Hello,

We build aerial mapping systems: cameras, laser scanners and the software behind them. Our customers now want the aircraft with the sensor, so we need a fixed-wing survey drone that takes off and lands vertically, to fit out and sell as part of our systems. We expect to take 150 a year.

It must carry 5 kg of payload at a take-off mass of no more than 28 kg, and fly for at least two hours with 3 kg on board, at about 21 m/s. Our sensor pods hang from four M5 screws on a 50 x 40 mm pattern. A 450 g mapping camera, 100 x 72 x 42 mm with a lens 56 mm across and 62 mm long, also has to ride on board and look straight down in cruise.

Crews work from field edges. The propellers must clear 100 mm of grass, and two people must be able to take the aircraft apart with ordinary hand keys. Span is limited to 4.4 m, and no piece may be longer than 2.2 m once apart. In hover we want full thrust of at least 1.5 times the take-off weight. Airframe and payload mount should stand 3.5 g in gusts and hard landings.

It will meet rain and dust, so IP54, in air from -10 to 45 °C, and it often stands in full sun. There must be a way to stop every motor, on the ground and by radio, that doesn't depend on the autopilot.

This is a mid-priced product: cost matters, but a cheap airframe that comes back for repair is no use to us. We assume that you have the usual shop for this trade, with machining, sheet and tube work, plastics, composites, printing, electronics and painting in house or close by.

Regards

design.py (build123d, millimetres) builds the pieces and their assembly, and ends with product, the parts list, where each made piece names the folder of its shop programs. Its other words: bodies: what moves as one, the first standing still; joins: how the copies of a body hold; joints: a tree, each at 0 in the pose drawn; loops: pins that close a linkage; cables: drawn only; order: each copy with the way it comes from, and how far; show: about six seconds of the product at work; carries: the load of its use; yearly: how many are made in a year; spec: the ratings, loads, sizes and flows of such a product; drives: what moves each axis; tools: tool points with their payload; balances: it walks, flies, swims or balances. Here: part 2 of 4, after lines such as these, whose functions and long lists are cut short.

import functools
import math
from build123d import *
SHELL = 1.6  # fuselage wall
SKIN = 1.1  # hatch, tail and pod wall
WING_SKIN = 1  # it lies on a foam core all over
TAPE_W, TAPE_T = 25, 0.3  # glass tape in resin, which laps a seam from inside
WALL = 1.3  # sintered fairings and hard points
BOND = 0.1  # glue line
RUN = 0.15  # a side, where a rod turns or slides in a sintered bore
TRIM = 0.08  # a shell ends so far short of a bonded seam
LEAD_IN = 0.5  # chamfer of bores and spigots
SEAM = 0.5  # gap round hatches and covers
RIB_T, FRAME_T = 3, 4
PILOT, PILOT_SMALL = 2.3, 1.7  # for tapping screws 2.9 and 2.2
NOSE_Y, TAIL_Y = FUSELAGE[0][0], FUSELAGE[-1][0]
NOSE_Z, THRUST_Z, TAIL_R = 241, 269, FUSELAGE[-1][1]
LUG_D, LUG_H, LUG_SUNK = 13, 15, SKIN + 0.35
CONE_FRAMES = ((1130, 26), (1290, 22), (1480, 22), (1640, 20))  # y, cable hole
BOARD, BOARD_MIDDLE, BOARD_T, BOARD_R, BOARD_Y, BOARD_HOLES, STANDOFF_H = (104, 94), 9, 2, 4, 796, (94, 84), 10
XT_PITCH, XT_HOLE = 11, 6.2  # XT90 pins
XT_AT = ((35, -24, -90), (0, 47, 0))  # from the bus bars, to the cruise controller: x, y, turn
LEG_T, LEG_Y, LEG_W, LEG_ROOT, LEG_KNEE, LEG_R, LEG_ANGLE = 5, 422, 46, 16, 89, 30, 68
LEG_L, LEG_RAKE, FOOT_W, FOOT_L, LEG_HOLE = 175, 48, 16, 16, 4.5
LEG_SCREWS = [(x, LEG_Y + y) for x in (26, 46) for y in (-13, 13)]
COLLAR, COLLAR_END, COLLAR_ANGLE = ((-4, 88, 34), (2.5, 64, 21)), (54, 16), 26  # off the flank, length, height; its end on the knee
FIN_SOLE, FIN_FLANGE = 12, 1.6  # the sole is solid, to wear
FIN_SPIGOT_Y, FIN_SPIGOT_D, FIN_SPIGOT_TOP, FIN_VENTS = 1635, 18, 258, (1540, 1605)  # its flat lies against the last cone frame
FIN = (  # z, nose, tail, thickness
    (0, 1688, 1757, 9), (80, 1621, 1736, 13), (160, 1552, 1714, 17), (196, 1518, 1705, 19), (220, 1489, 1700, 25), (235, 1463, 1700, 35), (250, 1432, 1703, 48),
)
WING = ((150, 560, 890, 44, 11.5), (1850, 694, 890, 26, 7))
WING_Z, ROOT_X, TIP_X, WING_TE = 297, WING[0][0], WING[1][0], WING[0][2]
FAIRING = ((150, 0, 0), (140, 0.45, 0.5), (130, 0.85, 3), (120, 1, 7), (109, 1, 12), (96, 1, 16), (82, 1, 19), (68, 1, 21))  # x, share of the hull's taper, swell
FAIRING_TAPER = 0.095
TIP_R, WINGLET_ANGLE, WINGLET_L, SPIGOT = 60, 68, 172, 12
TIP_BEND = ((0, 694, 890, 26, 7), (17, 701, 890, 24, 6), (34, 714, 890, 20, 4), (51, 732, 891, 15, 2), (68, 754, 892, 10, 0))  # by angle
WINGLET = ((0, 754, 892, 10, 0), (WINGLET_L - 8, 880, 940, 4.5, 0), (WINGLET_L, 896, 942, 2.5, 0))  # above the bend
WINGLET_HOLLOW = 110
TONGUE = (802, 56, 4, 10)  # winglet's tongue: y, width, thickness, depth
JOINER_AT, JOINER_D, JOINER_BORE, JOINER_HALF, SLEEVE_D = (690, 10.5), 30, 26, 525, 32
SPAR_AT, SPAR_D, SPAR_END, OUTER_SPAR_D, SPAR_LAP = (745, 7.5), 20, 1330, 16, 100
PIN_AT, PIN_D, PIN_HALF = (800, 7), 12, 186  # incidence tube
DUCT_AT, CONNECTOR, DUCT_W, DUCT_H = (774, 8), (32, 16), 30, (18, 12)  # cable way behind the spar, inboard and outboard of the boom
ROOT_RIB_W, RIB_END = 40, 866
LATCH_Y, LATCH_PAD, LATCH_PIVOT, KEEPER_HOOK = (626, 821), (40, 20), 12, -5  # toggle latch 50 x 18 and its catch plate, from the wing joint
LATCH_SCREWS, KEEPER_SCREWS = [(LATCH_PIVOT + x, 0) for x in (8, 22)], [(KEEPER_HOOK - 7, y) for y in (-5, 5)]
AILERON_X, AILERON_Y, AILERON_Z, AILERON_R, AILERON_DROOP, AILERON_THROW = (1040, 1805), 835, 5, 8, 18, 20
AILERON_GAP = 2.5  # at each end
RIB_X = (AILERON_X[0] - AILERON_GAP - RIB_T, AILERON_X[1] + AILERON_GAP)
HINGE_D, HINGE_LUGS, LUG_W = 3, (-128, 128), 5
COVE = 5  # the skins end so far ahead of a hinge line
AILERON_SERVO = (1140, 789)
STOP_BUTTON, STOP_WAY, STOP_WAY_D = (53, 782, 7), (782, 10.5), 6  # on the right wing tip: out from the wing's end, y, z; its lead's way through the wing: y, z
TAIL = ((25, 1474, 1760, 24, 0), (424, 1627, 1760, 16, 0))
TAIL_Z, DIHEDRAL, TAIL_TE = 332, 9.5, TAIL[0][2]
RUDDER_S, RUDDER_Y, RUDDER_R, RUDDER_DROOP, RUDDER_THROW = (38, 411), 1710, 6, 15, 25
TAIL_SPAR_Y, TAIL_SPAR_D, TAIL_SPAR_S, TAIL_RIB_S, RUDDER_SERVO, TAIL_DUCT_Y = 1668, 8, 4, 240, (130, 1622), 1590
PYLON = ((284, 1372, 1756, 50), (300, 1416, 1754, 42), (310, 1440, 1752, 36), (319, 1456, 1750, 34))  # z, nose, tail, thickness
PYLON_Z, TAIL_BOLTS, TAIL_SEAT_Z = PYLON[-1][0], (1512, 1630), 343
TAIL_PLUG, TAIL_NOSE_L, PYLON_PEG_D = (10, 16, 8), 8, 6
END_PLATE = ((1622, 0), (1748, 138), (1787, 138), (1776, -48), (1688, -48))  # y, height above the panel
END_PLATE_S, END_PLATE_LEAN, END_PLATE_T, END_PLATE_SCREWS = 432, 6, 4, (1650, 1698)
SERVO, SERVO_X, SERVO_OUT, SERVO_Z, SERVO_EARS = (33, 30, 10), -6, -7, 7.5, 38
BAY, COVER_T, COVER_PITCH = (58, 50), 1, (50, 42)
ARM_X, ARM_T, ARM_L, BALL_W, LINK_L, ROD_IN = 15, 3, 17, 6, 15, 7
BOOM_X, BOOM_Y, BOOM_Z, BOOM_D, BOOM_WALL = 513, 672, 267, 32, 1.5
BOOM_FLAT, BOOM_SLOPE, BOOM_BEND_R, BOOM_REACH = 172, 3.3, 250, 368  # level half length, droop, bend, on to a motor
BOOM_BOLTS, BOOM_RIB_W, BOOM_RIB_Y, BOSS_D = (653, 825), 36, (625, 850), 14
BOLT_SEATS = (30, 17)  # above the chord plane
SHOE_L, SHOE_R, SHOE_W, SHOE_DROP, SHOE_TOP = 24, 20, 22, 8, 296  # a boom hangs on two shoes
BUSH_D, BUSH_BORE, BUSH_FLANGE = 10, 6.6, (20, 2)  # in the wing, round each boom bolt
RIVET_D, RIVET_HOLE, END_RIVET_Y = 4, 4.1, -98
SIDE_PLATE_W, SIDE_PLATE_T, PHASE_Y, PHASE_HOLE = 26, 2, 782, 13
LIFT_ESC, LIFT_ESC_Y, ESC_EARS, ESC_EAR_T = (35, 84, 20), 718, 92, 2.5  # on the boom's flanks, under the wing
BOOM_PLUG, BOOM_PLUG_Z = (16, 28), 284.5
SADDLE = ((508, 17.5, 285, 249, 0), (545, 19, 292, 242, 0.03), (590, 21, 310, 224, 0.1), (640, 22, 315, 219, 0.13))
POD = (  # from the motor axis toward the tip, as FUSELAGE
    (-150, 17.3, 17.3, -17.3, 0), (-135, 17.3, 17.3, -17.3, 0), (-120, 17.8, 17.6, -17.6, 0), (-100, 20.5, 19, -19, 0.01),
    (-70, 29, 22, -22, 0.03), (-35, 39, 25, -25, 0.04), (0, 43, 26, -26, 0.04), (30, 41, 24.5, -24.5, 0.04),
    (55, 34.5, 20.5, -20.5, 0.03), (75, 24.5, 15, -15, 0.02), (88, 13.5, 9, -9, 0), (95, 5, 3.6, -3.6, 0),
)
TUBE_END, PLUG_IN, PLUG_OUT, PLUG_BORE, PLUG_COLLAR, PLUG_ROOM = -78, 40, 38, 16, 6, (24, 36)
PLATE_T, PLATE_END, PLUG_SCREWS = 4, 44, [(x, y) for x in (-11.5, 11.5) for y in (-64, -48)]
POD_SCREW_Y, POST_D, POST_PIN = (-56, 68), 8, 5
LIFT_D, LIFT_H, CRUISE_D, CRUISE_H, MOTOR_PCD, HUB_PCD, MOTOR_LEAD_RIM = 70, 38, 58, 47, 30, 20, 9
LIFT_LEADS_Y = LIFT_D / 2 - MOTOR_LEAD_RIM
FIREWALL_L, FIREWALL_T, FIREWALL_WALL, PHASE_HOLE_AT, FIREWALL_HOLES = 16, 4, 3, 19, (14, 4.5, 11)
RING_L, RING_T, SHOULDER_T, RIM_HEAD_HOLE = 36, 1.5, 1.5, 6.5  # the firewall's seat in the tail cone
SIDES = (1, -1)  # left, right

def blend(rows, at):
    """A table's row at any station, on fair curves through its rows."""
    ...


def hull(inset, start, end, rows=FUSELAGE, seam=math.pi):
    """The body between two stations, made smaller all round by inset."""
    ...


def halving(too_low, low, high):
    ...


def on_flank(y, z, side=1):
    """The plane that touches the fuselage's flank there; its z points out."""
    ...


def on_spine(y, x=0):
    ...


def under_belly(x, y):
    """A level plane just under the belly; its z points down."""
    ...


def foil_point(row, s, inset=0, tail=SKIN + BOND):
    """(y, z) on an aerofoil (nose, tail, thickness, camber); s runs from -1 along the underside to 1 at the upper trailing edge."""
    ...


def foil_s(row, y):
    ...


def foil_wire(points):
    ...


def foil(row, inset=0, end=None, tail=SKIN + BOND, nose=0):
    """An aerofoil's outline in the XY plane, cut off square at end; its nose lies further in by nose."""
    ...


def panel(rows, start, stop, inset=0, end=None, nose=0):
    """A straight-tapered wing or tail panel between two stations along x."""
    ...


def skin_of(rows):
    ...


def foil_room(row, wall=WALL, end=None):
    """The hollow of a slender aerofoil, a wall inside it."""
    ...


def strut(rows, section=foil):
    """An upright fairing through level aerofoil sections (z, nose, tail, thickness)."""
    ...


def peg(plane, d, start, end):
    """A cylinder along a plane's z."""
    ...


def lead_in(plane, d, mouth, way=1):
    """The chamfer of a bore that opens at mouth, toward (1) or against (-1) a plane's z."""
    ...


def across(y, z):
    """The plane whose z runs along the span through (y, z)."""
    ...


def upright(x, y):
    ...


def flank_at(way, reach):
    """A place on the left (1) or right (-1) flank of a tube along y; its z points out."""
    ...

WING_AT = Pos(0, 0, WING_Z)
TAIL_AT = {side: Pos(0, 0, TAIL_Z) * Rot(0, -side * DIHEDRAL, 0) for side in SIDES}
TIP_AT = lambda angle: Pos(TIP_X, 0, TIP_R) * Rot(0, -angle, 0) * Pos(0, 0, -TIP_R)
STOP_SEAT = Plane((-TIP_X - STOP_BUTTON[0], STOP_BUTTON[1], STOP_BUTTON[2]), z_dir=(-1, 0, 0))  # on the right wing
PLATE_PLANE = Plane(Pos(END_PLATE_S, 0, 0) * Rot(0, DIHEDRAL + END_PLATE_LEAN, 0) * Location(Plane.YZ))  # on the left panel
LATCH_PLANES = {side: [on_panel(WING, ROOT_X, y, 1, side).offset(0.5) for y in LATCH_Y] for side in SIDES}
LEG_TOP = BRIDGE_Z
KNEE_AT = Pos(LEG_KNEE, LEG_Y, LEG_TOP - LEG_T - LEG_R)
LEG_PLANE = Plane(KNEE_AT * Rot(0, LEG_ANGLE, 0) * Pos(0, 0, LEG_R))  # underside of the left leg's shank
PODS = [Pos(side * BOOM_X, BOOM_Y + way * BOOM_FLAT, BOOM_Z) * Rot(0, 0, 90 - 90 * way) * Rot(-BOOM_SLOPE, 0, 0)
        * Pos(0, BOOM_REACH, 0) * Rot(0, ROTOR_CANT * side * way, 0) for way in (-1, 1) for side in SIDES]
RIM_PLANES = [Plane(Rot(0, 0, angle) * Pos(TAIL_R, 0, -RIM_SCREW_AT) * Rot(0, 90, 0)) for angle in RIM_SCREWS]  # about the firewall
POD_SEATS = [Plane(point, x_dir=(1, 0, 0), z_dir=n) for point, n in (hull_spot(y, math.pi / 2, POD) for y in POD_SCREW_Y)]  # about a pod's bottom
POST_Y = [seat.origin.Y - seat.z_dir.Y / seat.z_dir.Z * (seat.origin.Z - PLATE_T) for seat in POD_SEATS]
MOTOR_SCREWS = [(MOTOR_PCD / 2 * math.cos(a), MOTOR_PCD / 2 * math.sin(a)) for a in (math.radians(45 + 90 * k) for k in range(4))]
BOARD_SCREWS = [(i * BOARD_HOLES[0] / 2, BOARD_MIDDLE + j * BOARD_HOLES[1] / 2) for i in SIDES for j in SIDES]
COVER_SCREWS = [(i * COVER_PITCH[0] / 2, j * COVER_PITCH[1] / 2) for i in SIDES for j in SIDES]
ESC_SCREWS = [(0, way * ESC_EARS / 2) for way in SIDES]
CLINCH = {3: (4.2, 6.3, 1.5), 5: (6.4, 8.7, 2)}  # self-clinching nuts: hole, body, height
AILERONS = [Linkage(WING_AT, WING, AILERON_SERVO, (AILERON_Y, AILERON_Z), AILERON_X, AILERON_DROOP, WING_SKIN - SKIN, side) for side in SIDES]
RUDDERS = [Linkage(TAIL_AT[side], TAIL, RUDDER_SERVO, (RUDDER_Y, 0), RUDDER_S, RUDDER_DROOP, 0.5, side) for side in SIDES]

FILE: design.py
def make_ventral_fin():
    """The ventral fin, which is also the rear foot. It is bonded to the shell by a flange as wide as its root, and to a frame by its spigot."""
    rows, root = [(z, *blend(FIN, z)) for z in range(0, FIN[-1][0] + 1, 10)], under_belly(0, FIN_SPIGOT_Y)
    with BuildPart() as room:
        add(strut(rows, foil_room))
        split(bisect_by=Plane.XY.offset(FIN_SOLE))
        add(hull(-BOND - FIN_FLANGE, 1420, 1720), mode=Mode.SUBTRACT)
        with Locations(root):
            Box(60, 3, 90, mode=Mode.SUBTRACT)
            Box(60, FIN_SPIGOT_D + 4, 24, mode=Mode.SUBTRACT)
    with BuildPart() as spigot:
        add(peg(upright(0, FIN_SPIGOT_Y), FIN_SPIGOT_D, root.origin.Z, FIN_SPIGOT_TOP))
        chamfer(spigot.edges().sort_by(Axis.Z)[-1], LEAD_IN)
        with Locations((0, CONE_FRAMES[-1][0] - BOND, 0)):
            Box(30, 30, 300, align=(Align.CENTER, Align.MIN, Align.MIN), mode=Mode.SUBTRACT)
    with BuildPart() as fin:
        add(strut(rows))
        add([room.part, hull(-BOND, 1420, 1720)], mode=Mode.SUBTRACT)
        add(spigot.part)
        add([peg(under_belly(0, y), 8, -4, 5) for y in FIN_VENTS], mode=Mode.SUBTRACT)  # lets the powder out
    return fin.part


def make_tail_pylon():
    """The tail's seat, with two inserts and the servo socket."""
    with BuildPart() as room:
        add(strut(PYLON, foil_room))
        split(bisect_by=Plane.XY.offset(PYLON_Z - 2), keep=Keep.BOTTOM)
        add([peg(upright(0, y), 14, THRUST_Z, PYLON_Z) for y in TAIL_BOLTS], mode=Mode.SUBTRACT)
        with Locations((0, TAIL_DUCT_Y, PYLON_Z)):
            Box(TAIL_PLUG[0] + 4, TAIL_PLUG[1] + 4, 100, mode=Mode.SUBTRACT)
    with BuildPart() as pylon:
        add(strut(PYLON))
        add(room.part, mode=Mode.SUBTRACT)
        add(hull(-BOND, 1350, TAIL_Y), mode=Mode.SUBTRACT)
        with Locations((0, TAIL_DUCT_Y, PYLON_Z)):
            Box(TAIL_PLUG[0] + 2 * BOND, TAIL_PLUG[1] + 2 * BOND, 2 * TAIL_PLUG[2], mode=Mode.SUBTRACT)
        add(peg(upright(0, TAIL_DUCT_Y), 8, THRUST_Z, PYLON_Z), mode=Mode.SUBTRACT)
        for y in TAIL_BOLTS:
            add(peg(Plane(on_spine(y).origin), PYLON_PEG_D, -4, 2))  # sets it on the centre line
            add([peg(upright(0, y), 6, PYLON_Z - 10, PYLON_Z + 1), lead_in(upright(0, y), 6, PYLON_Z)], mode=Mode.SUBTRACT)
    return pylon.part


RING_D = 2 * (TAIL_R - SHELL - BOND)
FIREWALL_D = RING_D - 2 * RING_T - 0.1


def make_tail_ring():
    """Bonded into the tail cone; it takes the firewall's shoulder and screws. The motor's face is z = 0."""
    with BuildPart() as ring:
        add(peg(Plane.XY, RING_D, -SHOULDER_T - RING_L, -SHOULDER_T))
        chamfer(ring.edges().sort_by(Axis.Z)[0], LEAD_IN)
        Hole(RING_D / 2 - RING_T)
        add([peg(plane, 3.2, -7, 0) for plane in RIM_PLANES], mode=Mode.SUBTRACT)
    return ring.part


def make_firewall():
    """A cup screwed into the tail ring, so that it comes out with the motor; the thrust goes through its shoulder. The motor's face is z = 0."""
    with BuildPart() as wall:
        Cylinder(FIREWALL_D / 2, FIREWALL_L, align=(Align.CENTER, Align.CENTER, Align.MAX))
        chamfer(wall.edges().sort_by(Axis.Z)[0], LEAD_IN)
        Cylinder(RING_D / 2 - BOND, SHOULDER_T, align=(Align.CENTER, Align.CENTER, Align.MAX))
        add(peg(Plane.XY, FIREWALL_D - 2 * FIREWALL_WALL, -FIREWALL_L, -FIREWALL_T), mode=Mode.SUBTRACT)
        Hole(FIREWALL_HOLES[0] / 2)
        with Locations(*MOTOR_SCREWS):
            Hole(FIREWALL_HOLES[1] / 2)
        with PolarLocations(PHASE_HOLE_AT, 4):  # motor leads and cooling air
            Hole(FIREWALL_HOLES[2] / 2)
        add([peg(plane, 3, -8, 0) for plane in RIM_PLANES], mode=Mode.SUBTRACT)
    return wall.part


def leg_outline():
    """The shank, flat: X down from the knee, Y aft."""
    ankle = LEG_L - FOOT_L
    return [(0, -LEG_W / 2), (ankle, -LEG_RAKE - FOOT_W / 2), (LEG_L, -LEG_RAKE - FOOT_W / 2),
            (LEG_L, -LEG_RAKE + FOOT_W / 2), (ankle, -LEG_RAKE + FOOT_W / 2), (0, LEG_W / 2)]


@functools.cache
def make_leg_left():
    knee = Axis(KNEE_AT.position, (0, 1, 0))
    with BuildPart() as leg:
        with BuildSketch(Plane.YZ.offset(LEG_KNEE)) as section:
            with Locations((LEG_Y, LEG_TOP - LEG_T / 2)):
                Rectangle(LEG_W, LEG_T)
        revolve(axis=knee, revolution_arc=LEG_ANGLE)
        extrude(section.sketch, amount=LEG_ROOT - LEG_KNEE)
        with BuildSketch(LEG_PLANE):
            Polygon(*leg_outline(), align=None)
        extrude(amount=LEG_T)
        add([peg(upright(x, y), 4, LEG_TOP - LEG_T, LEG_TOP) for x, y in LEG_SCREWS], mode=Mode.SUBTRACT)
    return leg.part


def make_leg_right():
    return mirror(make_leg_left(), Plane.YZ)


@functools.cache
def make_leg_collar_left():
    """Blends the leg into the belly and covers its slot; the leg is bedded in it with sealant."""
    root, end = on_flank(LEG_Y, LEG_TOP - LEG_T / 2 - 1), KNEE_AT * Rot(0, COLLAR_ANGLE, 0) * Pos(0, 0, LEG_R + LEG_T / 2)
    with BuildSketch(Plane.XZ.offset(-LEG_Y)) as way:
        with Locations((LEG_KNEE, KNEE_AT.position.Z)):
            Rectangle(2 * LEG_R + 20, LEG_R + LEG_T + 2 * RUN, align=(Align.CENTER, Align.MIN))
            Rectangle(2 * LEG_R, LEG_R - 2 * RUN, align=(Align.MAX, Align.MIN), mode=Mode.SUBTRACT)
            Circle(LEG_R - 2 * RUN, mode=Mode.SUBTRACT)
    with BuildPart() as collar:
        for off, length, height in COLLAR:
            with BuildSketch(Plane(root.offset(off).origin, x_dir=(0, 1, 0), z_dir=root.z_dir)):
                RectangleRounded(length, height, 0.45 * height)
        with BuildSketch(Plane(end.position, x_dir=(0, 1, 0), z_dir=Plane(end).x_dir)):
            RectangleRounded(*COLLAR_END, 5)
        loft()
        add(hull(-BOND, LEG_Y - 70, LEG_Y + 70), mode=Mode.SUBTRACT)
        extrude(way.sketch, LEG_W / 2 + 2 * RUN, both=True, mode=Mode.SUBTRACT)
    return collar.part


def make_leg_collar_right():
    return mirror(make_leg_collar_left(), Plane.YZ)


FOOT_PLANE = Plane(Location(LEG_PLANE) * Pos(LEG_L, -LEG_RAKE, LEG_T / 2))
FOOT_X, FOOT_Y = FOOT_PLANE.origin.X, FOOT_PLANE.origin.Y


def make_foot():
    """A wear shoe over the leg's end, with a level sole."""
    socket = Pos(0, 0, FOOT_PLANE.origin.Z) * Rot(0, LEG_ANGLE, 0)
    with BuildPart() as foot:
        with BuildSketch(Plane(socket * Pos(2 - FOOT_L, 0, 0) * Rot(0, 90, 0))):
            RectangleRounded(LEG_T + 3.4, FOOT_W + 3.4, 2)
        extrude(amount=2 * FOOT_L)
        split(bisect_by=Plane.XY)
        with Locations(socket):
            Box(FOOT_L, FOOT_W + 2 * BOND, LEG_T + 2 * BOND, align=(Align.MAX, Align.CENTER, Align.CENTER), mode=Mode.SUBTRACT)
    return foot.part


ROOT_TUBES = ((JOINER_AT, SLEEVE_D), (PIN_AT, PIN_D))


def root_ways(grow, *tubes):
    """The ways through the wing root for the tubes and the connector, seen from the side."""
    with BuildSketch() as ways:
        for at, d in (*ROOT_TUBES, *tubes):
            with Locations(at):
                Circle(d / 2 + grow)
        with Locations(DUCT_AT):
            Rectangle(CONNECTOR[0] + 2 * grow, CONNECTOR[1] + 2 * grow)
    return ways.sketch


def fairing_loft(inset, last):
    root, sections = WING[0][1:], []
    for x, share, swell in FAIRING:
        row = (root[0], root[1] + 1.5 * swell, *root[2:])
        points = [foil_point(row, last * k / 16, inset - swell * (0.6 + 1.6 * (last * k / 16) ** 2 - 2 * (last * k / 16) ** 4)) for k in range(-16, 17)]
        sections.append(foil_wire([Vector(x - share * FAIRING_TAPER * (p.X - root[0]), p.X, p.Y + WING_Z) for p in points]))
    return Solid.make_loft(sections)


@functools.cache
def make_root_fairing_left():
    """The wing stub: it blends the root into the fuselage and carries the tubes, the socket and the keepers."""
    pads = [Location(WING_AT * Location(plane)) for plane in LATCH_PLANES[1]]
    with BuildPart() as room:
        add(fairing_loft(WALL + 0.2, 0.98))
        split(bisect_by=Plane.YZ.offset(ROOT_X - 2), keep=Keep.BOTTOM)
        with BuildSketch(Plane.YZ):
            with Locations((0, WING_Z)):
                add(root_ways(1.7))
                with Locations(JOINER_AT, PIN_AT):
                    Rectangle(4, 120)
        extrude(amount=ROOT_X, mode=Mode.SUBTRACT)
        with Locations(*pads):
            Box(40, 22, 22, mode=Mode.SUBTRACT)
    with BuildPart() as fairing:
        add(fairing_loft(0, 1))
        add(room.part, mode=Mode.SUBTRACT)
        add(hull(-BOND, 500, 960), mode=Mode.SUBTRACT)
        with Locations(*pads):
            Box(18, LATCH_PAD[1], 3, align=(Align.MAX, Align.CENTER, Align.MAX))
            Box(19, LATCH_PAD[1] + 1, 10, align=(Align.MAX, Align.CENTER, Align.MIN), mode=Mode.SUBTRACT)
        add([peg(Plane(pad * Pos(*at)), PILOT, -9.5, 1) for pad in pads for at in KEEPER_SCREWS], mode=Mode.SUBTRACT)
        with BuildSketch(Plane.YZ):
            with Locations((0, WING_Z)):
                add(root_ways(BOND))
        extrude(amount=ROOT_X + 1, mode=Mode.SUBTRACT)
        add([lead_in(across(y, WING_Z + z), d + 2 * BOND, ROOT_X) for (y, z), d in ROOT_TUBES], mode=Mode.SUBTRACT)
    return fairing.part


def make_root_fairing_right():
    return mirror(make_root_fairing_left(), Plane.YZ)


def make_power_board():
    with BuildPart() as board:
        with BuildSketch():
            with Locations((0, BOARD_MIDDLE)):
                RectangleRounded(*BOARD, BOARD_R)
            with Locations(*BOARD_SCREWS):
                Circle(1.6, mode=Mode.SUBTRACT)
            with Locations(*[Location((x, y), turn) for x, y, turn in XT_AT]), GridLocations(XT_PITCH, 0, 2, 1):
                Circle(XT_HOLE / 2, mode=Mode.SUBTRACT)
        extrude(amount=BOARD_T)
    return board.part


# Wing and tail panels

def skin_windows(rows, face):
    """What is routed out of a left skin, seen from above."""
    bay = (AILERONS if rows is WING else RUDDERS)[0].plane.origin
    with BuildSketch() as windows:
        if face < 0:
            with Locations((bay.X, bay.Y)):
                RectangleRounded(BAY[0] + 2 * SEAM, BAY[1] + 2 * SEAM, 4)
        if rows is WING:
            with Locations((sum(AILERON_X) / 2, AILERON_Y - COVE)):
                RectangleRounded(AILERON_X[1] - AILERON_X[0] + 2 * AILERON_GAP, WING_TE - AILERON_Y + COVE + 8, 2, align=(Align.CENTER, Align.MIN))
            with Locations(*[(BOOM_X, y) for y in BOOM_BOLTS]):
                if face > 0:
                    Circle(BOSS_D / 2 + 0.3)
                else:
                    RectangleRounded(SHOE_W + 3, SHOE_L + 3, 2)
            if face > 0:
                with Locations(*[(ROOT_X - 8, y) for y in LATCH_Y]):
                    RectangleRounded(LATCH_PAD[0] + 9, LATCH_PAD[1] + 2, 2, align=(Align.MIN, Align.CENTER))
            else:
                with Locations((BOOM_X, DUCT_AT[0])):
                    RectangleRounded(BOOM_PLUG[0] + 3, BOOM_PLUG[1] + 5, 2)
    return windows.faces() if windows.sketch_local else []


def skin_room(rows, past, inset):
    """The inside of a panel; it runs out past both ends and through the bond line of the trailing edge."""
    sections = []
    for x in (rows[0][0] - past, rows[1][0] + past):
        points = [foil_point(blend(rows, x), k / 16, inset) for k in range(-16, 17)]
        spline = Edge.make_spline(points, parameters=list(range(33)))
        lips = [points[-1], *(Vector(rows[0][2] + past, points[k].Y) for k in (-1, 0)), points[0]]
        sections.append(Plane.YZ.offset(x) * Wire([spline, *(Edge.make_line(a, b) for a, b in zip(lips, lips[1:]))]))
    return Solid.make_loft(sections, ruled=True)


@functools.cache
def skin(rows, face):
    with BuildPart() as sheet:
        add(panel(rows, rows[0][0] + TRIM, rows[1][0] - TRIM))
        add(skin_room(rows, 2, skin_of(rows)), mode=Mode.SUBTRACT)
        split(bisect_by=Plane.XY.offset(face * TRIM), keep=Keep.TOP if face > 0 else Keep.BOTTOM)
        if rows is TAIL:
            split(bisect_by=Plane.XZ.offset(COVE - RUDDER_Y))
        for window in skin_windows(rows, face):
            extrude(window, 60, both=True, mode=Mode.SUBTRACT)
    return sheet.part


def skin_recess(start, stop):
    """The step that the tail's skins are bonded into."""
    with BuildPart() as recess:
        with Locations((start, RUDDER_Y - COVE + 2 * BOND, 0)):
            Box(stop - start, 300, 60, align=(Align.MIN, Align.MAX, Align.CENTER))
        add(panel(TAIL, start - 1, stop + 1, SKIN + BOND, TAIL_TE - 20), mode=Mode.SUBTRACT)
    return recess.part


def make_wing_upper_skin_left():
    return skin(WING, 1)


def make_wing_lower_skin_left():
    return skin(WING, -1)


def make_wing_upper_skin_right():
    return mirror(skin(WING, 1), Plane.YZ)


def make_wing_lower_skin_right():
    return mirror(skin(WING, -1), Plane.YZ)


def make_tail_upper_skin_left():
    return skin(TAIL, 1)


def make_tail_lower_skin_left():
    return skin(TAIL, -1)


def make_tail_upper_skin_right():
    return mirror(skin(TAIL, 1), Plane.YZ)


def make_tail_lower_skin_right():
    return mirror(skin(TAIL, -1), Plane.YZ)


AILERON_SPAR_Y, RUDDER_SPAR_Y = AILERON_Y - AILERON_R - 2 - RIB_T, RUDDER_Y - RUDDER_R - 2 - RIB_T
DUCT_MIDDLE = (DUCT_AT[0] + 2, DUCT_AT[1])


def wing_rib(x, rod_play):
    """Closes the wing at an end of the aileron; the spar slides in it."""
    with BuildPart() as rib:
        with BuildSketch():
            add(Face(foil(blend(WING, x + RIB_T), WING_SKIN + BOND, RIB_END, nose=TAPE_T + BOND)))
            with Locations(SPAR_AT):
                Circle((SPAR_D if x < SPAR_END else OUTER_SPAR_D) / 2 + RUN, mode=Mode.SUBTRACT)
            if x < AILERON_SERVO[0]:
                with Locations(DUCT_MIDDLE):
                    SlotOverall(DUCT_W, DUCT_H[1], mode=Mode.SUBTRACT)
            else:
                with Locations(STOP_WAY):
                    Circle(STOP_WAY_D / 2, mode=Mode.SUBTRACT)
            with Locations((AILERON_Y, AILERON_Z)):
                Circle(HINGE_D / 2 + rod_play, mode=Mode.SUBTRACT)
        extrude(amount=RIB_T)
    return rib.part


def make_rib_d():
    return wing_rib(RIB_X[0], BOND)


def make_rib_g():
    return wing_rib(RIB_X[1], RUN)


def core_duct(start, end, height):
    with BuildPart() as duct:
        with BuildSketch(Plane.YZ.offset(start)):
            with Locations(DUCT_MIDDLE):
                SlotOverall(DUCT_W, height)
        extrude(amount=end - start)
    return duct.part


@functools.cache
def inner_core():
    """Rigid foam, poured into the closed wing while it lies in its tools; waxed formers keep the cable way free"""
    start, end = ROOT_X + ROOT_RIB_W + BOND, RIB_X[0] - BOND
    with BuildPart() as core:
        add(panel(WING, start, end, WING_SKIN + BOND, nose=TAPE_T + BOND))
        with Locations((BOOM_X, sum(BOOM_RIB_Y) / 2, 0)):
            Box(BOOM_RIB_W + 2 * BOND, BOOM_RIB_Y[1] - BOOM_RIB_Y[0] + 2 * BOND, 120, mode=Mode.SUBTRACT)
        add([peg(across(*JOINER_AT), SLEEVE_D + 2 * BOND, ROOT_X, BOOM_X), peg(across(*SPAR_AT), SPAR_D + 2 * RUN, ROOT_X, SPAR_END),
             core_duct(ROOT_X, BOOM_X, DUCT_H[0]), core_duct(BOOM_X, BOOM_X + 100, DUCT_H[0]), core_duct(BOOM_X + 100, end + 1, DUCT_H[1])], mode=Mode.SUBTRACT)
    return core.part


@functools.cache
def outer_core():
    """The same ahead of the aileron, round the servo's bay"""
    start, end = RIB_X[0] + RIB_T + BOND, RIB_X[1] - BOND
    with BuildPart() as core:
        add(panel(WING, start, end, WING_SKIN + BOND, AILERON_SPAR_Y - BOND, TAPE_T + BOND))
        add([peg(across(*SPAR_AT), SPAR_D + 2 * RUN, ROOT_X, SPAR_END + BOND), peg(across(*SPAR_AT), OUTER_SPAR_D + 2 * RUN, SPAR_END, TIP_X),
             core_duct(start - 1, AILERON_SERVO[0], DUCT_H[1]),
             peg(across(*STOP_WAY), STOP_WAY_D, AILERON_SERVO[0] - 1, TIP_X)], mode=Mode.SUBTRACT)  # on the right its former is drawn out through the stop button's hole; on the left, where no lead runs, the rib's hole is taped and foam may fill the way
        with Locations(Location(AILERONS[0].plane) * Pos(-12, 0, -2)):
            Box(BAY[0] + 40, BAY[1] + 11, SERVO_Z + SERVO[2] / 2 + 4, align=(Align.CENTER, Align.CENTER, Align.MIN), mode=Mode.SUBTRACT)
    return core.part


@functools.cache
def wing_tape():
    """Laps the seam of the leading edge, from the root rib to the tip"""
    sections = []
    for x in (ROOT_X + ROOT_RIB_W + BOND, TIP_X - SPIGOT - BOND):
        row = blend(WING, x)
        last = halving(lambda s: (foil_point(row, s) - foil_point(row, 0)).length < TAPE_W / 2, 0, 1)
        outer, inner = ([foil_point(row, last * k / 8, WING_SKIN + BOND + inset) for k in range(-8, 9)] for inset in (0, TAPE_T))
        sections.append(Plane.YZ.offset(x) * Wire([*(Edge.make_spline(face, parameters=list(range(17))) for face in (outer, inner)),
                                                   *(Edge.make_line(outer[k], inner[k]) for k in (0, -1))]))
    return Solid.make_loft(sections, ruled=True)


def rib_at(x, side):
    return Location(Plane.YZ.offset(x if side > 0 else -x - RIB_T))


def make_tail_nose():
    """Both skins are bonded onto it, so that it backs the seam of the leading edge"""
    ends = {s: blend(TAIL, s) for s in (TAIL[0][0] + SPIGOT + 2 * BOND, TAIL[1][0] - SPIGOT - 2 * BOND)}
    with BuildPart() as nose:
        add(Solid.make_loft([Plane.YZ.offset(s) * foil(row, SKIN + BOND, row[0] + TAIL_NOSE_L) for s, row in ends.items()], ruled=True))
    return nose.part


def make_tail_rib():
    row = blend(TAIL, TAIL_RIB_S + RIB_T)
    with BuildPart() as rib:
        with BuildSketch():
            add(Face(foil(row, SKIN + BOND, RUDDER_SPAR_Y)))
            with Locations((row[0] + TAIL_NOSE_L + BOND, 0)):
                Rectangle(40, 40, align=(Align.MAX, Align.CENTER), mode=Mode.SUBTRACT)
            with Locations((TAIL_SPAR_Y, 0)):
                Circle(TAIL_SPAR_D / 2 + BOND, mode=Mode.SUBTRACT)
            with Locations((RUDDER_SERVO[1], 0)):
                SlotOverall(50, 8, mode=Mode.SUBTRACT)
        extrude(amount=RIB_T)
    return rib.part


def rear_spar(rows, span, y, gap):
    """Closes the panel ahead of a control surface; drawn flat, X along the span."""
    corners = []
    for x, face in ((span[0] - gap, -1), (span[1] + gap, -1), (span[1] + gap, 1), (span[0] - gap, 1)):
        row = blend(rows, x)
        corners.append((x, foil_point(row, face * foil_s(row, y + RIB_T), skin_of(rows) + BOND).Y))
    with BuildPart() as spar:
        with BuildSketch():
            Polygon(*corners, align=None)
        extrude(amount=RIB_T)
    return spar.part


def make_aileron_spar():
    return rear_spar(WING, AILERON_X, AILERON_SPAR_Y, AILERON_GAP)


def make_ruddervator_spar():
    return rear_spar(TAIL, RUDDER_S, RUDDER_SPAR_Y, 1)


def rear_spar_at(y, side):
    return Pos(0, y + RIB_T / 2, 0) * Rot(90, 90 - 90 * side, 0) * Pos(0, 0, -RIB_T / 2)


@functools.cache
def make_root_rib_left():
    """A cup that takes the tubes, the plug and the latches."""
    end = ROOT_X + ROOT_RIB_W
    with BuildPart() as room:
        add(panel(WING, ROOT_X + 2, end + 1, WING_SKIN + BOND + WALL, RIB_END - 6))
        with BuildSketch(Plane.YZ):
            add(root_ways(1.7, (SPAR_AT, SPAR_D)))
            with Locations(JOINER_AT, SPAR_AT, PIN_AT):
                Rectangle(3, 120)
        extrude(amount=end + 2, mode=Mode.SUBTRACT)
        with Locations(*[Location(plane) * Pos(*at) for plane in LATCH_PLANES[1] for at in LATCH_SCREWS]):
            Box(8, 8, 22, mode=Mode.SUBTRACT)
    with BuildPart() as rib:
        add(panel(WING, ROOT_X, end, WING_SKIN + BOND, RIB_END))
        add(room.part, mode=Mode.SUBTRACT)
        with BuildSketch(Plane.YZ.offset(ROOT_X)):
            add(root_ways(BOND, (SPAR_AT, SPAR_D)))
        extrude(amount=ROOT_RIB_W, mode=Mode.SUBTRACT)
        add(peg(across(*PIN_AT), PIN_D + 2 * RUN, ROOT_X, end), mode=Mode.SUBTRACT)
        add([lead_in(across(*at), d + 2 * BOND, ROOT_X, -1) for at, d in ROOT_TUBES], mode=Mode.SUBTRACT)
        add(lead_in(across(*SPAR_AT), SPAR_D + 2 * BOND, end), mode=Mode.SUBTRACT)
        for plane in LATCH_PLANES[1]:
            with Locations(plane):
                Box(*LATCH_PAD, 3, align=(Align.MIN, Align.CENTER, Align.MAX))
            add([peg(plane.shift_origin(plane.from_local_coords(at)), PILOT, -9.5, 1) for at in LATCH_SCREWS], mode=Mode.SUBTRACT)
    return rib.part


def make_root_rib_right():
    return mirror(make_root_rib_left(), Plane.YZ)


@functools.cache
def make_boom_rib_left():
    """The hard point for a boom: its shoes stand in two pockets, under the flanges of the bushes; the joiner's sleeve ends in it."""
    start, end, roof = BOOM_X - BOOM_RIB_W / 2, BOOM_X + BOOM_RIB_W / 2, SHOE_TOP + BUSH_FLANGE[1] - WING_Z
    with BuildPart() as room:
        add(panel(WING, start - 1, end + 1, WING_SKIN + BOND + WALL + 0.3, BOOM_RIB_Y[1] - 2))
        split(bisect_by=Plane.XZ.offset(-BOOM_RIB_Y[0] - 2), keep=Keep.BOTTOM)
        with BuildSketch(Plane.YZ):
            with Locations((JOINER_AT[0], 0), (SPAR_AT[0], 0)):
                Rectangle(5, 120)
            for at, d in ((JOINER_AT, SLEEVE_D), (SPAR_AT, SPAR_D)):
                with Locations(at):
                    Circle(d / 2 + 1.7)
        extrude(amount=end + 2, mode=Mode.SUBTRACT)
        with Locations((BOOM_X, BOOM_Y, 0)):
            Box(4, 600, 120, mode=Mode.SUBTRACT)
        with Locations((BOOM_X, DUCT_AT[0], 0)):
            Box(BOOM_PLUG[0] + 8, CONNECTOR[0] + 4, 120, mode=Mode.SUBTRACT)
        with Locations(*[(BOOM_X, y, roof + 4) for y in BOOM_BOLTS]):
            Box(SHOE_W + 5, SHOE_L + 5, 60, align=(Align.CENTER, Align.CENTER, Align.MAX), mode=Mode.SUBTRACT)
            Box(SHOE_W + 5, 3, 120, mode=Mode.SUBTRACT)
    with BuildPart() as rib:
        add(panel(WING, start, end, WING_SKIN + BOND, BOOM_RIB_Y[1]))
        split(bisect_by=Plane.XZ.offset(-BOOM_RIB_Y[0]), keep=Keep.BOTTOM)
        add(room.part, mode=Mode.SUBTRACT)
        for y, seat in zip(BOOM_BOLTS, BOLT_SEATS):
            bolt = upright(BOOM_X, y)
            add(peg(bolt, BOSS_D, roof, seat))
            add([peg(bolt, BUSH_D + 2 * BOND, -30, 50), lead_in(bolt, BUSH_D + 2 * BOND, roof, -1)], mode=Mode.SUBTRACT)
            with Locations((BOOM_X, y, roof)):
                Box(SHOE_W + 2 * SEAM, SHOE_L + 2 * SEAM, 30, align=(Align.CENTER, Align.CENTER, Align.MAX), mode=Mode.SUBTRACT)
        with BuildSketch(Plane.YZ.offset(start)):
            with Locations(SPAR_AT):
                Circle(SPAR_D / 2 + BOND)
            with Locations((DUCT_AT[0], 1)):
                Rectangle(CONNECTOR[0] + 2 * BOND, 18, align=(Align.CENTER, Align.MIN))
        extrude(amount=BOOM_RIB_W, mode=Mode.SUBTRACT)
        add(peg(across(*JOINER_AT), SLEEVE_D + 2 * BOND, start - 1, JOINER_HALF + 0.5), mode=Mode.SUBTRACT)
        add([lead_in(across(*at), d + 2 * BOND, start, -1) for at, d in ((JOINER_AT, SLEEVE_D), (SPAR_AT, SPAR_D))], mode=Mode.SUBTRACT)
        with Locations((BOOM_X, DUCT_AT[0], -5)):
            Box(BOOM_PLUG[0] + 0.6, BOOM_PLUG[1] + 1, 14, mode=Mode.SUBTRACT)
    return rib.part


def make_boom_rib_right():
    return mirror(make_boom_rib_left(), Plane.YZ)


@functools.cache
def make_wing_tip_left():
    """Bends the wing up into the winglet."""
    section = lambda angle, outline: TIP_AT(angle) * (Plane.YZ * outline)
    with BuildPart() as tip:
        add(Solid.make_loft([section(row[0], foil(row[1:])) for row in TIP_BEND]))
        add(panel(WING, TIP_X - SPIGOT, TIP_X, WING_SKIN + BOND, RIB_END))
        add(Solid.make_loft([section(angle, foil_room(blend(TIP_BEND, angle))) for angle in (2, 17, 34, 45, 56)]), mode=Mode.SUBTRACT)
        add(panel(WING, TIP_X - SPIGOT - 1, TIP_X + 5, SKIN + BOND + WALL, RIB_END - 8), mode=Mode.SUBTRACT)
        with Locations(TIP_AT(WINGLET_ANGLE) * Pos(0, TONGUE[0], 0)):
            Box(2 * TONGUE[3] + 1, TONGUE[1] + 2 * BOND, TONGUE[2] + 2 * BOND, mode=Mode.SUBTRACT)
    return tip.part


def make_wing_tip_right():
    """It also holds the stop button, well outside the rotors."""
    with BuildPart() as tip:
        add(make_wing_tip_left())
        mirror(about=Plane.YZ, mode=Mode.REPLACE)
        add(peg(STOP_SEAT, 20, -37, 0))
        add(peg(STOP_SEAT, 16.2, -38, 1), mode=Mode.SUBTRACT)
    return tip.part


def make_winglet():
    """Symmetric, so it serves both sides; x runs from its root to its tip."""
    with BuildPart() as winglet:
        add(Solid.make_loft([Plane.YZ.offset(row[0]) * foil(row[1:], tail=tail) for row, tail in zip(WINGLET, (SKIN + BOND, 0.7, 0.6))], ruled=True))
        add(Solid.make_loft([Plane.YZ.offset(x) * foil_room([a + (b - a) * x / WINGLET[1][0] for a, b in zip(WINGLET[0][1:], WINGLET[1][1:])])
                             for x in (3, WINGLET_HOLLOW)], ruled=True), mode=Mode.SUBTRACT)
        add([peg(across(TONGUE[0] + way * (TONGUE[1] / 2 + 3), 0), 4, -1, 6) for way in SIDES], mode=Mode.SUBTRACT)  # lets the powder out
        with Locations((0, TONGUE[0], 0)):
            Box(TONGUE[3], TONGUE[1], TONGUE[2], align=(Align.MAX, Align.CENTER, Align.CENTER))
        chamfer(winglet.faces().sort_by(Axis.X)[0].edges(), LEAD_IN)
    return winglet.part

def winglet_at(side):
    return Pos(side * TIP_X, 0, WING_Z + TIP_R) * Rot(0, -side * WINGLET_ANGLE, 0) * Pos(0, 0, -TIP_R) * Rot(0, 90 - 90 * side, 0)


def flank(radius, tail, face):
    """A control surface's straight upper (1) or lower (-1) flank, about its hinge: where it leaves the nose, and its trailing edge."""
    end = Vector(tail[0], tail[1] + face * 0.8)
    turn = math.atan2(end.Y, end.X) + face * math.acos(radius / end.length)
    return Vector(radius * math.cos(turn), radius * math.sin(turn)), end


AILERON_TAIL, RUDDER_TAIL = (WING_TE - AILERON_Y, -AILERON_Z), (TAIL_TE - RUDDER_Y, 0)


def surface_section(radius, tail, wall=0.9):
    """A hollow extruded section with a round nose, two webs and the bore for the hinge rod."""
    (a, b), (d, c) = flank(radius, tail, 1), flank(radius, tail, -1)
    with BuildSketch() as section:
        with BuildLine():
            Polyline(a, b, c, d)
            ThreePointArc(d, (-radius, 0), a)
        outline = make_face()
        with BuildSketch(mode=Mode.SUBTRACT):
            offset(outline, -wall, kind=Kind.INTERSECTION)
            with Locations((0, 0), (tail[0] * 0.4, 0)):
                Rectangle(wall, 3 * radius, mode=Mode.SUBTRACT)
            with Locations((tail[0] * 0.85, 0)):
                Rectangle(tail[0], 4 * radius, align=(Align.MIN, Align.CENTER), mode=Mode.SUBTRACT)
            Circle(HINGE_D / 2 + RUN + wall, mode=Mode.SUBTRACT)
        Circle(HINGE_D / 2 + RUN, mode=Mode.SUBTRACT)
    return section.face()


AILERON_L, RUDDER_L, LUG_SLOT = AILERON_X[1] - AILERON_X[0], RUDDER_S[1] - RUDDER_S[0], (LUG_W + 2, 6)


def lug_slots():
    """Cut square to the aileron's lower flank."""
    start, end = flank(AILERON_R, AILERON_TAIL, -1)
    with BuildSketch(Plane((0, start.X, start.Y), x_dir=(1, 0, 0), z_dir=(0, start.Y - end.Y, end.X - start.X))) as slots:
        with Locations(*[(x, LUG_SLOT[1]) for x in HINGE_LUGS]):
            RectangleRounded(LUG_SLOT[0], 3 * AILERON_R, 2.5, align=(Align.CENTER, Align.MAX))
    return slots.sketch


def make_aileron():
    with BuildPart() as aileron:
        with BuildSketch(Plane.YZ):
            add(surface_section(AILERON_R, AILERON_TAIL))
        extrude(amount=AILERON_L / 2, both=True)
        extrude(lug_slots(), 3 * AILERON_R, both=True, mode=Mode.SUBTRACT)
    return aileron.part


def make_ruddervator():
    with BuildPart() as rudder:
        with BuildSketch(Plane.YZ):
            add(surface_section(RUDDER_R, RUDDER_TAIL))
        extrude(amount=RUDDER_L / 2, both=True)
    return rudder.part


def make_hinge_lug():
    """Bonded to the aileron spar; the hinge line is its x axis."""
    back = AILERON_SPAR_Y + RIB_T - AILERON_Y
    with BuildPart() as lug:
        with BuildSketch(Plane.YZ):
            Circle(4)
            with Locations((back / 2, 0)):
                Rectangle(-back, 8)
            Circle(HINGE_D / 2 + RUN, mode=Mode.SUBTRACT)
        extrude(amount=LUG_W / 2, both=True)
        with Locations((0, back, 0.5)):
            Box(24, 1.4, 11, align=(Align.CENTER, Align.MIN, Align.CENTER))
    return lug.part


def horn(radius, tail, rise):
    """Bonded under a control surface by its foot; the hinge line is its x axis."""
    start, end = flank(radius, tail, -1)
    way = (end - start).normalized()
    down = Vector(way.Y, -way.X)
    foot = [start + way * along + down * off for along, off in ((1, 0), (1, 1.5), (27, 1.5), (27, 0))]
    eye = Vector(0, -ARM_L).rotate(Axis.Z, rise)
    with BuildPart() as piece:
        with BuildSketch(Plane.YZ):
            Polygon(*foot, align=None)
        extrude(amount=7, both=True)
        with BuildSketch(Plane.YZ):
            Polygon(foot[1], eye + Vector(-3, 1.8), eye + Vector(1.5, -3.1), foot[2], align=None)
            with Locations(eye):
                Circle(3.6)
                Circle(1.1, mode=Mode.SUBTRACT)
        extrude(amount=ARM_T / 2, both=True)
    return piece.part


def make_aileron_horn():
    return horn(AILERON_R, AILERON_TAIL, AILERONS[0].rise)


def make_ruddervator_horn():
    return horn(RUDDER_R, RUDDER_TAIL, RUDDERS[0].rise)


def make_servo_frame():
    """Bonded inside the lower skin, whose outside is z = 0; servo and cover are screwed to it from below."""
    floor, top = SKIN + 0.15, SERVO_Z + SERVO[2] / 2 + 1
    with BuildPart() as frame:
        with BuildSketch(Plane.XY.offset(floor)):
            RectangleRounded(BAY[0] + 13, BAY[1] + 9, 5)
        extrude(amount=1.2)
        with BuildSketch(Plane.XY.offset(COVER_T)):
            RectangleRounded(*BAY, 4)
        extrude(amount=floor - COVER_T)
        with BuildSketch(Plane.XY.offset(floor)):
            with Locations(*COVER_SCREWS):
                Circle(3)
            with Locations(*[(SERVO_X, way * (SERVO_EARS / 2 + 0.5)) for way in SIDES]):
                RectangleRounded(14, 10, 2)
        extrude(amount=top - floor)
        with BuildSketch():
            with Locations((-1.5, 0)):
                RectangleRounded(SERVO[0] + 12, SERVO[1] + 1, 1)
        extrude(amount=top, mode=Mode.SUBTRACT)
        with Locations((SERVO_X, 0, 0)):
            Box(9, SERVO_EARS + 8, SERVO_Z + 1, align=(Align.CENTER, Align.CENTER, Align.MIN), mode=Mode.SUBTRACT)
        add([peg(upright(SERVO_X, way * SERVO_EARS / 2), PILOT_SMALL, 0, top) for way in SIDES], mode=Mode.SUBTRACT)
        add([peg(upright(*at), PILOT_SMALL, 0, 9) for at in COVER_SCREWS], mode=Mode.SUBTRACT)
    return frame.part


def make_servo_cover():
    with BuildPart() as cover:
        with BuildSketch():
            RectangleRounded(*BAY, 4)
            with Locations(*COVER_SCREWS):
                Circle(1.2, mode=Mode.SUBTRACT)
            with Locations((ARM_X, SERVO_OUT)):
                RectangleRounded(ARM_T + 3, 22, 2, mode=Mode.SUBTRACT)
        extrude(amount=COVER_T)
    return cover.part


def make_tail_centre():
    """Joins both tail panels at their dihedral and is bolted to the pylon."""
    root, end = TAIL[0][0], TAIL[0][0] + SPIGOT
    with BuildPart() as half:
        add(panel(TAIL, -5, end))
        add(skin_recess(root, end + 1), mode=Mode.SUBTRACT)
        add(peg(across(RUDDER_Y, 0), HINGE_D + 2 * BOND, root, end), mode=Mode.SUBTRACT)
    with BuildPart() as room:
        for span, wall, last in (((4, root - 2), WALL, RUDDER_Y - 8), ((root - 3, end + 1), SKIN + BOND + WALL, RUDDER_SPAR_Y - 4)):
            add(Solid.make_loft([Plane.YZ.offset(s) * foil_room(blend(TAIL, s), wall, last) for s in span], ruled=True))
        with BuildSketch(Plane.YZ):
            with Locations((TAIL_SPAR_Y, 0)):
                Rectangle(TAIL_SPAR_D + 3, 60)
        extrude(amount=end + 2, mode=Mode.SUBTRACT)
    with BuildPart() as centre:
        add(TAIL_AT[1] * half.part)
        split(bisect_by=Plane.YZ)
        mirror(about=Plane.YZ)
        with BuildSketch(Plane((0, 0, PYLON_Z), x_dir=(0, 1, 0))):
            add(Face(foil((TAIL[0][1] - 6, *PYLON[-1][2:], 0), 0)))
        extrude(amount=TAIL_Z - PYLON_Z + 0.5)
        add([TAIL_AT[1] * room.part, mirror(TAIL_AT[1] * room.part, Plane.YZ, mode=Mode.PRIVATE)], mode=Mode.SUBTRACT)
        for y in TAIL_BOLTS:
            add(peg(upright(0, y), 12, PYLON_Z + 1, TAIL_SEAT_Z))
            add([peg(upright(0, y), 5.5, PYLON_Z, TAIL_SEAT_Z), peg(upright(0, y), 13, TAIL_SEAT_Z, TAIL_SEAT_Z + 9)], mode=Mode.SUBTRACT)
        with Locations((0, TAIL_DUCT_Y, PYLON_Z)):
            Box(TAIL_PLUG[0] + 3, TAIL_PLUG[1] + 3, TAIL_PLUG[2], align=(Align.CENTER, Align.CENTER, Align.MIN))
            Box(TAIL_PLUG[0] + 2 * BOND, TAIL_PLUG[1] + 2 * BOND, 19, align=(Align.CENTER, Align.CENTER, Align.MIN), mode=Mode.SUBTRACT)
        for side in SIDES:
            add(TAIL_AT[side] * peg(across(TAIL_SPAR_Y, 0), TAIL_SPAR_D + 2 * BOND, *sorted((side * TAIL_SPAR_S, side * end))), mode=Mode.SUBTRACT)
            add(TAIL_AT[side] * lead_in(across(TAIL_SPAR_Y, 0), TAIL_SPAR_D + 2 * BOND, side * end, side), mode=Mode.SUBTRACT)
    return centre.part


@functools.cache
def make_tail_cap_left():
    """Ends a tail panel, and takes the hinge rod and the end plate's screws."""
    tip = TAIL[1][0]
    with BuildPart() as cap:
        add(panel(TAIL, tip - SPIGOT, END_PLATE_S + 6))
        split(bisect_by=PLATE_PLANE, keep=Keep.BOTTOM)
        add(skin_recess(tip - SPIGOT - 1, tip), mode=Mode.SUBTRACT)
        add([peg(across(TAIL_SPAR_Y, 0), TAIL_SPAR_D + 2 * BOND, tip - SPIGOT, tip + 2),
             lead_in(across(TAIL_SPAR_Y, 0), TAIL_SPAR_D + 2 * BOND, tip - SPIGOT, -1),
             peg(across(RUDDER_Y, 0), HINGE_D + 2 * BOND, tip - SPIGOT, END_PLATE_S + 6)], mode=Mode.SUBTRACT)
        add([peg(Plane(Location(PLATE_PLANE) * Pos(y, -1)), PILOT, -10, 1) for y in END_PLATE_SCREWS], mode=Mode.SUBTRACT)
    return cap.part


def make_tail_cap_right():
    return mirror(make_tail_cap_left(), Plane.YZ)


def make_tail_tip():
    with BuildPart() as plate:
        with BuildSketch() as outline:
            Polygon(*END_PLATE[::-1], align=None)
            fillet(outline.vertices(), 9)
            with Locations(*[(y, -1) for y in END_PLATE_SCREWS]):
                Circle(1.6, mode=Mode.SUBTRACT)
        extrude(amount=END_PLATE_T)
    return plate.part


def end_plate_at(side):
    """The plate's inner face, with z pointing outboard on the left and inboard on the right."""
    return TAIL_AT[side] * Pos(side * END_PLATE_S, 0, 0) * Rot(0, side * (DIHEDRAL + END_PLATE_LEAN), 0) * Location(Plane.YZ)


# Booms

def boom_path():
    run = BOOM_REACH + TUBE_END
    ends = [(0, way * (BOOM_FLAT + run * math.cos(math.radians(BOOM_SLOPE))), -run * math.sin(math.radians(BOOM_SLOPE))) for way in (-1, 1)]
    with BuildLine() as path:
        FilletPolyline(ends[0], (0, -BOOM_FLAT, 0), (0, BOOM_FLAT, 0), ends[1], radius=BOOM_BEND_R)
    return path.wire()


def boom_bar(d, bore=0):
    path = boom_path()
    with BuildPart() as bar:
        with BuildSketch(Plane(path @ 0, x_dir=(1, 0, 0), z_dir=path % 0)):
            Circle(d / 2)
            if bore:
                Circle(bore / 2, mode=Mode.SUBTRACT)
        sweep(path=path)
    return bar.part


def boom_holes(side):
    """All lie in the tube's flanks, where bending leaves it unstressed: plane and diameter. The end rivets' holes set the rotors' cant."""
    home = Pos(-side * BOOM_X, -BOOM_Y, -BOOM_Z)
    ends = [home * pod * Pos(0, END_RIVET_Y, 0) for pod in PODS if side * pod.position.X > 0]
    rows = [(Pos(0, y - BOOM_Y, 0), RIVET_HOLE) for y in BOOM_BOLTS] + [(Pos(0, PHASE_Y - BOOM_Y, 0), PHASE_HOLE)] + [(end, RIVET_HOLE) for end in ends]
    return [(Plane(place * flank_at(way, BOOM_D / 2)), d) for place, d in rows for way in SIDES]


def boom(side):
    with BuildPart() as tube:
        add(boom_bar(BOOM_D, BOOM_D - 2 * BOOM_WALL))
        add([peg(plane, d, -6, 1) for plane, d in boom_holes(side)], mode=Mode.SUBTRACT)
    return tube.part


def make_boom_left():
    return boom(1)


def make_boom_right():
    return boom(-1)


def shoe_section():
    with BuildSketch() as section:
        Circle(SHOE_R)
        Rectangle(2 * SHOE_R, 2 * SHOE_R, align=(Align.CENTER, Align.MAX))
        Rectangle(SHOE_W, SHOE_TOP - BOOM_Z, align=(Align.CENTER, Align.MIN))
        with Locations((0, -SHOE_R)):
            SlotCenterToCenter(2 * SHOE_R, BOOM_D + 2 * BOND, rotation=90, mode=Mode.SUBTRACT)
        split(bisect_by=Plane.XZ.offset(SHOE_DROP), keep=Keep.BOTTOM)
        fillet([corner for corner in section.vertices() if abs(corner.Y) > 1], 1)
    return section.face()


def make_boom_shoe():
    """Straddles the boom, whose axis is x, and is bonded and riveted to it; a wing bolt draws it against the wing's bush"""
    with BuildPart() as shoe:
        with BuildSketch(Plane.YZ):
            add(shoe_section())
        extrude(amount=SHOE_L / 2, both=True)
        add([peg(Plane.XY, 6, 0, SHOE_TOP - BOOM_Z), peg(Plane.XZ, RIVET_HOLE, -SHOE_R - 1, SHOE_R + 1)], mode=Mode.SUBTRACT)
    return shoe.part


def wing_bush(seat):
    """Takes the bolt's clamping force off the nylon, and passes the lift to it by its flange, whose face is z = 0"""
    length = WING_Z + seat - SHOE_TOP
    with BuildPart() as bush:
        Cylinder(BUSH_FLANGE[0] / 2, BUSH_FLANGE[1], align=(Align.CENTER, Align.CENTER, Align.MIN))
        Cylinder(BUSH_D / 2, length, align=(Align.CENTER, Align.CENTER, Align.MIN))
        chamfer(bush.edges().sort_by(Axis.Z)[-1], 0.3)
        Hole(BUSH_BORE / 2)
    return bush.part


def make_front_wing_bush():
    return wing_bush(BOLT_SEATS[0])


def make_rear_wing_bush():
    return wing_bush(BOLT_SEATS[1])


def make_side_plate():
    """Riveted with the shoes; it carries a lift controller and spreads its heat. Y runs aft from the controller's middle"""
    with BuildPart() as plate:
        with BuildSketch():
            with Locations((0, sum(BOOM_BOLTS) / 2 - LIFT_ESC_Y)):
                RectangleRounded(SIDE_PLATE_W, BOOM_BOLTS[1] - BOOM_BOLTS[0] + SHOE_L, 4)
            for ys, d in ((BOOM_BOLTS, RIVET_HOLE), ((PHASE_Y,), PHASE_HOLE)):
                with Locations(*[(0, y - LIFT_ESC_Y) for y in ys]):
                    Circle(d / 2, mode=Mode.SUBTRACT)
            with Locations(*ESC_SCREWS):
                Circle(CLINCH[3][0] / 2, mode=Mode.SUBTRACT)
        extrude(amount=SIDE_PLATE_T)
    return plate.part


def make_boom_saddle():
    """Fairs the boom into the wing's leading edge."""
    with BuildPart() as room:
        add(hull(WALL, SADDLE[2][0] + 10, SADDLE[-1][0] - 2, SADDLE, -math.pi / 2))
        split(bisect_by=Plane.XY.offset(BOOM_Z + 1 + WALL))
        add(Pos(0, BOOM_Y, BOOM_Z) * boom_bar(BOOM_D + 2 * (BOND + WALL)), mode=Mode.SUBTRACT)
    with BuildPart() as saddle:
        add(hull(0, SADDLE[0][0], SADDLE[-1][0], SADDLE, -math.pi / 2))
        with Locations((0, BOOM_Y, BOOM_Z + 1)):
            Box(100, 600, WING_Z - BOOM_Z - 2, align=(Align.CENTER, Align.CENTER, Align.MIN), mode=Mode.INTERSECT)
        add(room.part, mode=Mode.SUBTRACT)
        add(Pos(0, BOOM_Y, BOOM_Z) * boom_bar(BOOM_D + 2 * BOND), mode=Mode.SUBTRACT)
        with BuildSketch(Plane.YZ):
            with Locations((0, WING_Z)):
                add(Face(foil(blend(WING, BOOM_X - 22), -SEAM)))
        extrude(amount=50, both=True, mode=Mode.SUBTRACT)
    return saddle.part


def make_plug_seat():
    """Holds the boom's plug on the tube, whose axis is y"""
    floor = BOOM_PLUG_Z - BOOM_Z
    with BuildPart() as seat:
        with Locations((0, 0, floor - 4)):
            Box(BOOM_PLUG[0], BOOM_PLUG[1] + 4, 8, align=(Align.CENTER, Align.CENTER, Align.MIN))
        with Locations((0, 0, floor - BOND)):
            Box(BOOM_D, BOOM_PLUG[1] + 2 * BOND, 8, align=(Align.CENTER, Align.CENTER, Align.MIN), mode=Mode.SUBTRACT)
        add(peg(Plane.XZ, BOOM_D + 2 * BOND, -BOOM_D, BOOM_D), mode=Mode.SUBTRACT)
    return seat.part


PLUG_D = BOOM_D - 2 * (BOOM_WALL + BOND)


def make_boom_end():
    """Bonded and riveted into the boom's end, which it meets on z = 0; its flat takes the motor plate."""
    with BuildPart() as plug:
        Cylinder(PLUG_D / 2, PLUG_IN, align=(Align.CENTER, Align.CENTER, Align.MAX))
        Cylinder(BOOM_D / 2, PLUG_OUT, align=(Align.CENTER, Align.CENTER, Align.MIN))
        chamfer(plug.edges().sort_by(Axis.Z)[0], 1)
        add([peg(Plane.XY, PLUG_BORE, -PLUG_IN, PLUG_OUT), peg(Plane.XY, PLUG_ROOM[0], -PLUG_IN, PLUG_ROOM[1] - PLUG_IN)], mode=Mode.SUBTRACT)
        with Locations((0, 0, PLUG_COLLAR)):
            Box(BOOM_D + 2, BOOM_D, PLUG_OUT, align=(Align.CENTER, Align.MIN, Align.MIN), mode=Mode.SUBTRACT)
        add([peg(Plane((x, 0, y - TUBE_END), z_dir=(0, -1, 0)), 4, 0, BOOM_D) for x, y in PLUG_SCREWS], mode=Mode.SUBTRACT)
        add(peg(across(0, END_RIVET_Y - TUBE_END), RIVET_HOLE, -BOOM_D, BOOM_D), mode=Mode.SUBTRACT)
    return plug.part


def make_motor_plate():
    """Carries a lift motor below; the motor's leads come down through it."""
    start = TUBE_END + PLUG_COLLAR + 1
    with BuildPart() as plate:
        with BuildSketch() as outline:
            edge = [(17, start), (17, -40), (24, -15), (24, PLATE_END), (6, PLATE_END), (6, round(POST_Y[1]) + 6)]
            Polygon(*edge, *[(-x, y) for x, y in edge[::-1]], align=None)
            fillet(outline.vertices(), 4)
            Circle(7, mode=Mode.SUBTRACT)
            with Locations((0, LIFT_LEADS_Y)):
                Circle(PHASE_HOLE / 2, mode=Mode.SUBTRACT)
            with Locations(*MOTOR_SCREWS, *PLUG_SCREWS):
                Circle(2.25, mode=Mode.SUBTRACT)
            with Locations(*[(0, y) for y in POST_Y]):
                Circle(POST_PIN / 2, mode=Mode.SUBTRACT)
        extrude(amount=-PLATE_T)
    return plate.part


def pod_body(past=0, inset=0):
    return hull(inset, POD[0][0] - past, POD[-1][0] - inset, POD, -math.pi / 2)


def make_pod_top():
    with BuildPart() as half:
        add(pod_body())
        add(pod_body(2, SKIN), mode=Mode.SUBTRACT)
        split(bisect_by=Plane.XY.offset(TRIM))
    return half.part


POD_MOTOR_HOLE = LIFT_D + 3


def make_pod_bottom():
    """Two screws free it, and the motor plate's screws lie open."""
    with BuildPart() as half:
        add(make_pod_top())
        add([peg(Plane.XY, POD_MOTOR_HOLE, 0, 40), *(peg(seat, 3.2, -4, 2) for seat in POD_SEATS)], mode=Mode.SUBTRACT)
    return half.part


def pod_post(k):
    """Bonded under a motor plate; it takes a screw of the pod's bottom"""
    seat, foot = POD_SEATS[k], upright(0, POST_Y[k])
    with BuildPart() as post:
        add(peg(seat, POST_D, -40, -LUG_SUNK))
        split(bisect_by=Plane.XY.offset(PLATE_T))
        add([peg(foot, POST_D + 3, PLATE_T, PLATE_T + 1.5), peg(foot, POST_PIN - 2 * RUN, 0.5, PLATE_T)])
        chamfer(post.edges().sort_by(Axis.Z)[0], LEAD_IN)
        add(peg(seat, PILOT, -10.5, 0), mode=Mode.SUBTRACT)
    return post.part


def make_inner_pod_post():
    return pod_post(0)


def make_outer_pod_post():
    return pod_post(1)


# Bought parts

BELOW, ABOVE = (Align.CENTER, Align.CENTER, Align.MAX), (Align.CENTER, Align.CENTER, Align.MIN)


def tube(d, bore, length):
    """Carbon tube or rod, along z from 0."""
    with BuildPart() as stock:
        Cylinder(d / 2, length, align=ABOVE)
        if bore:
            Hole(bore / 2)
    return stock.part


def sliding_tube(d, bore, length):
    """Its ends are chamfered to enter a sleeve."""
    with BuildPart() as stock:
        add(tube(d, bore, length))
        chamfer(stock.edges().filter_by(GeomType.CIRCLE).group_by(SortBy.RADIUS)[-1], 2 * LEAD_IN)
    return stock.part


def cap_screw(d, length):
    """ISO 4762"""
    head, key = {2: (3.8, 1.5), 3: (5.5, 2.5), 4: (7, 3), 5: (8.5, 4), 6: (10, 5)}[d]
    with BuildPart() as screw:
        Cylinder(head / 2, d, align=ABOVE)
        Cylinder(d / 2, length, align=BELOW)
        with BuildSketch(Plane.XY.offset(d)):
            RegularPolygon(key / 2, 6, major_radius=False)
        extrude(amount=-0.55 * d, mode=Mode.SUBTRACT)
    return screw.part


def button_screw(d, length):
    """ISO 7380"""
    with BuildPart() as screw:
        Cone(0.95 * d, 0.5 * d, 0.55 * d, align=ABOVE)
        Cylinder(d / 2, length, align=BELOW)
        with BuildSketch(Plane.XY.offset(0.55 * d)):
            RegularPolygon({3: 2, 4: 2.5, 5: 3}[d] / 2, 6, major_radius=False)
        extrude(amount=-0.35 * d, mode=Mode.SUBTRACT)
    return screw.part


def tapping_screw(d, length):
    with BuildPart() as screw:
        Cylinder(0.95 * d, 0.83 * d, align=ABOVE)
        chamfer(screw.edges().sort_by(Axis.Z)[-1], 0.3 * d)
        Cylinder(d / 2, length - 0.8 * d, align=BELOW)
        with Locations((0, 0, 0.8 * d - length)):
            Cone(0.1 * d, d / 2, 0.8 * d, align=BELOW)
        with Locations(Pos(0, 0, 0.83 * d), Pos(0, 0, 0.83 * d) * Rot(0, 0, 90)):
            Box(d, 0.22 * d, 0.8 * d, mode=Mode.SUBTRACT)
    return screw.part


def nut(d, flats, height):
    with BuildPart() as hexagon:
        with BuildSketch():
            RegularPolygon(flats / 2, 6, major_radius=False)
            Circle(d / 2, mode=Mode.SUBTRACT)
        extrude(amount=height)
    return hexagon.part


def lock_nut(d):
    """ISO 10511"""
    flats, hexagon, height = {4: (7, 3.2, 5), 8: (13, 6.8, 9.2)}[d]
    with BuildPart() as lock:
        add(nut(d, flats, hexagon))
        with Locations((0, 0, hexagon)):
            Cone(0.47 * flats, 0.4 * flats, height - hexagon, align=ABOVE)
        add(peg(Plane.XY, d, 0, height), mode=Mode.SUBTRACT)
    return lock.part


def threaded_rod(d, length):
    with BuildPart() as rod:
        Cylinder(d / 2, length, align=BELOW)
    return rod.part


def clinch_nut(d):
    hole, body, height = CLINCH[d]
    with BuildPart() as clinch:
        Cylinder(body / 2, height, align=ABOVE)
        Cylinder(hole / 2, 0.9, align=BELOW)
        Hole(d / 2)
    return clinch.part


def blind_rivet(grip):
    """As set, with its mandrel's head in it; the dome lies on z = 0."""
    r = RIVET_D / 2
    with BuildPart() as rivet:
        with BuildSketch(Plane.XZ):
            Polygon((0, 1.7), (0, -grip - 5.6), (1.8, -grip - 5.6), (2.2, -grip - 4), (2.9, -grip - 1.6), (r, -grip), (r, 0), (4.2, 0), (4.2, 0.6), (2.7, 1.4), (1.2, 1.7), align=None)
        revolve(axis=Axis.Z)
    return rivet.part


def make_insert():
    """Heat-set insert M5 x 10"""
    with BuildPart() as insert:
        Cylinder(3, 10, align=BELOW)
        Hole(2.5)
    return insert.part


# Outrunners: the base's face is z = 0, the bell points to +z
MOTOR_BASE_T, BEARING = 6, (8, 16, 5)
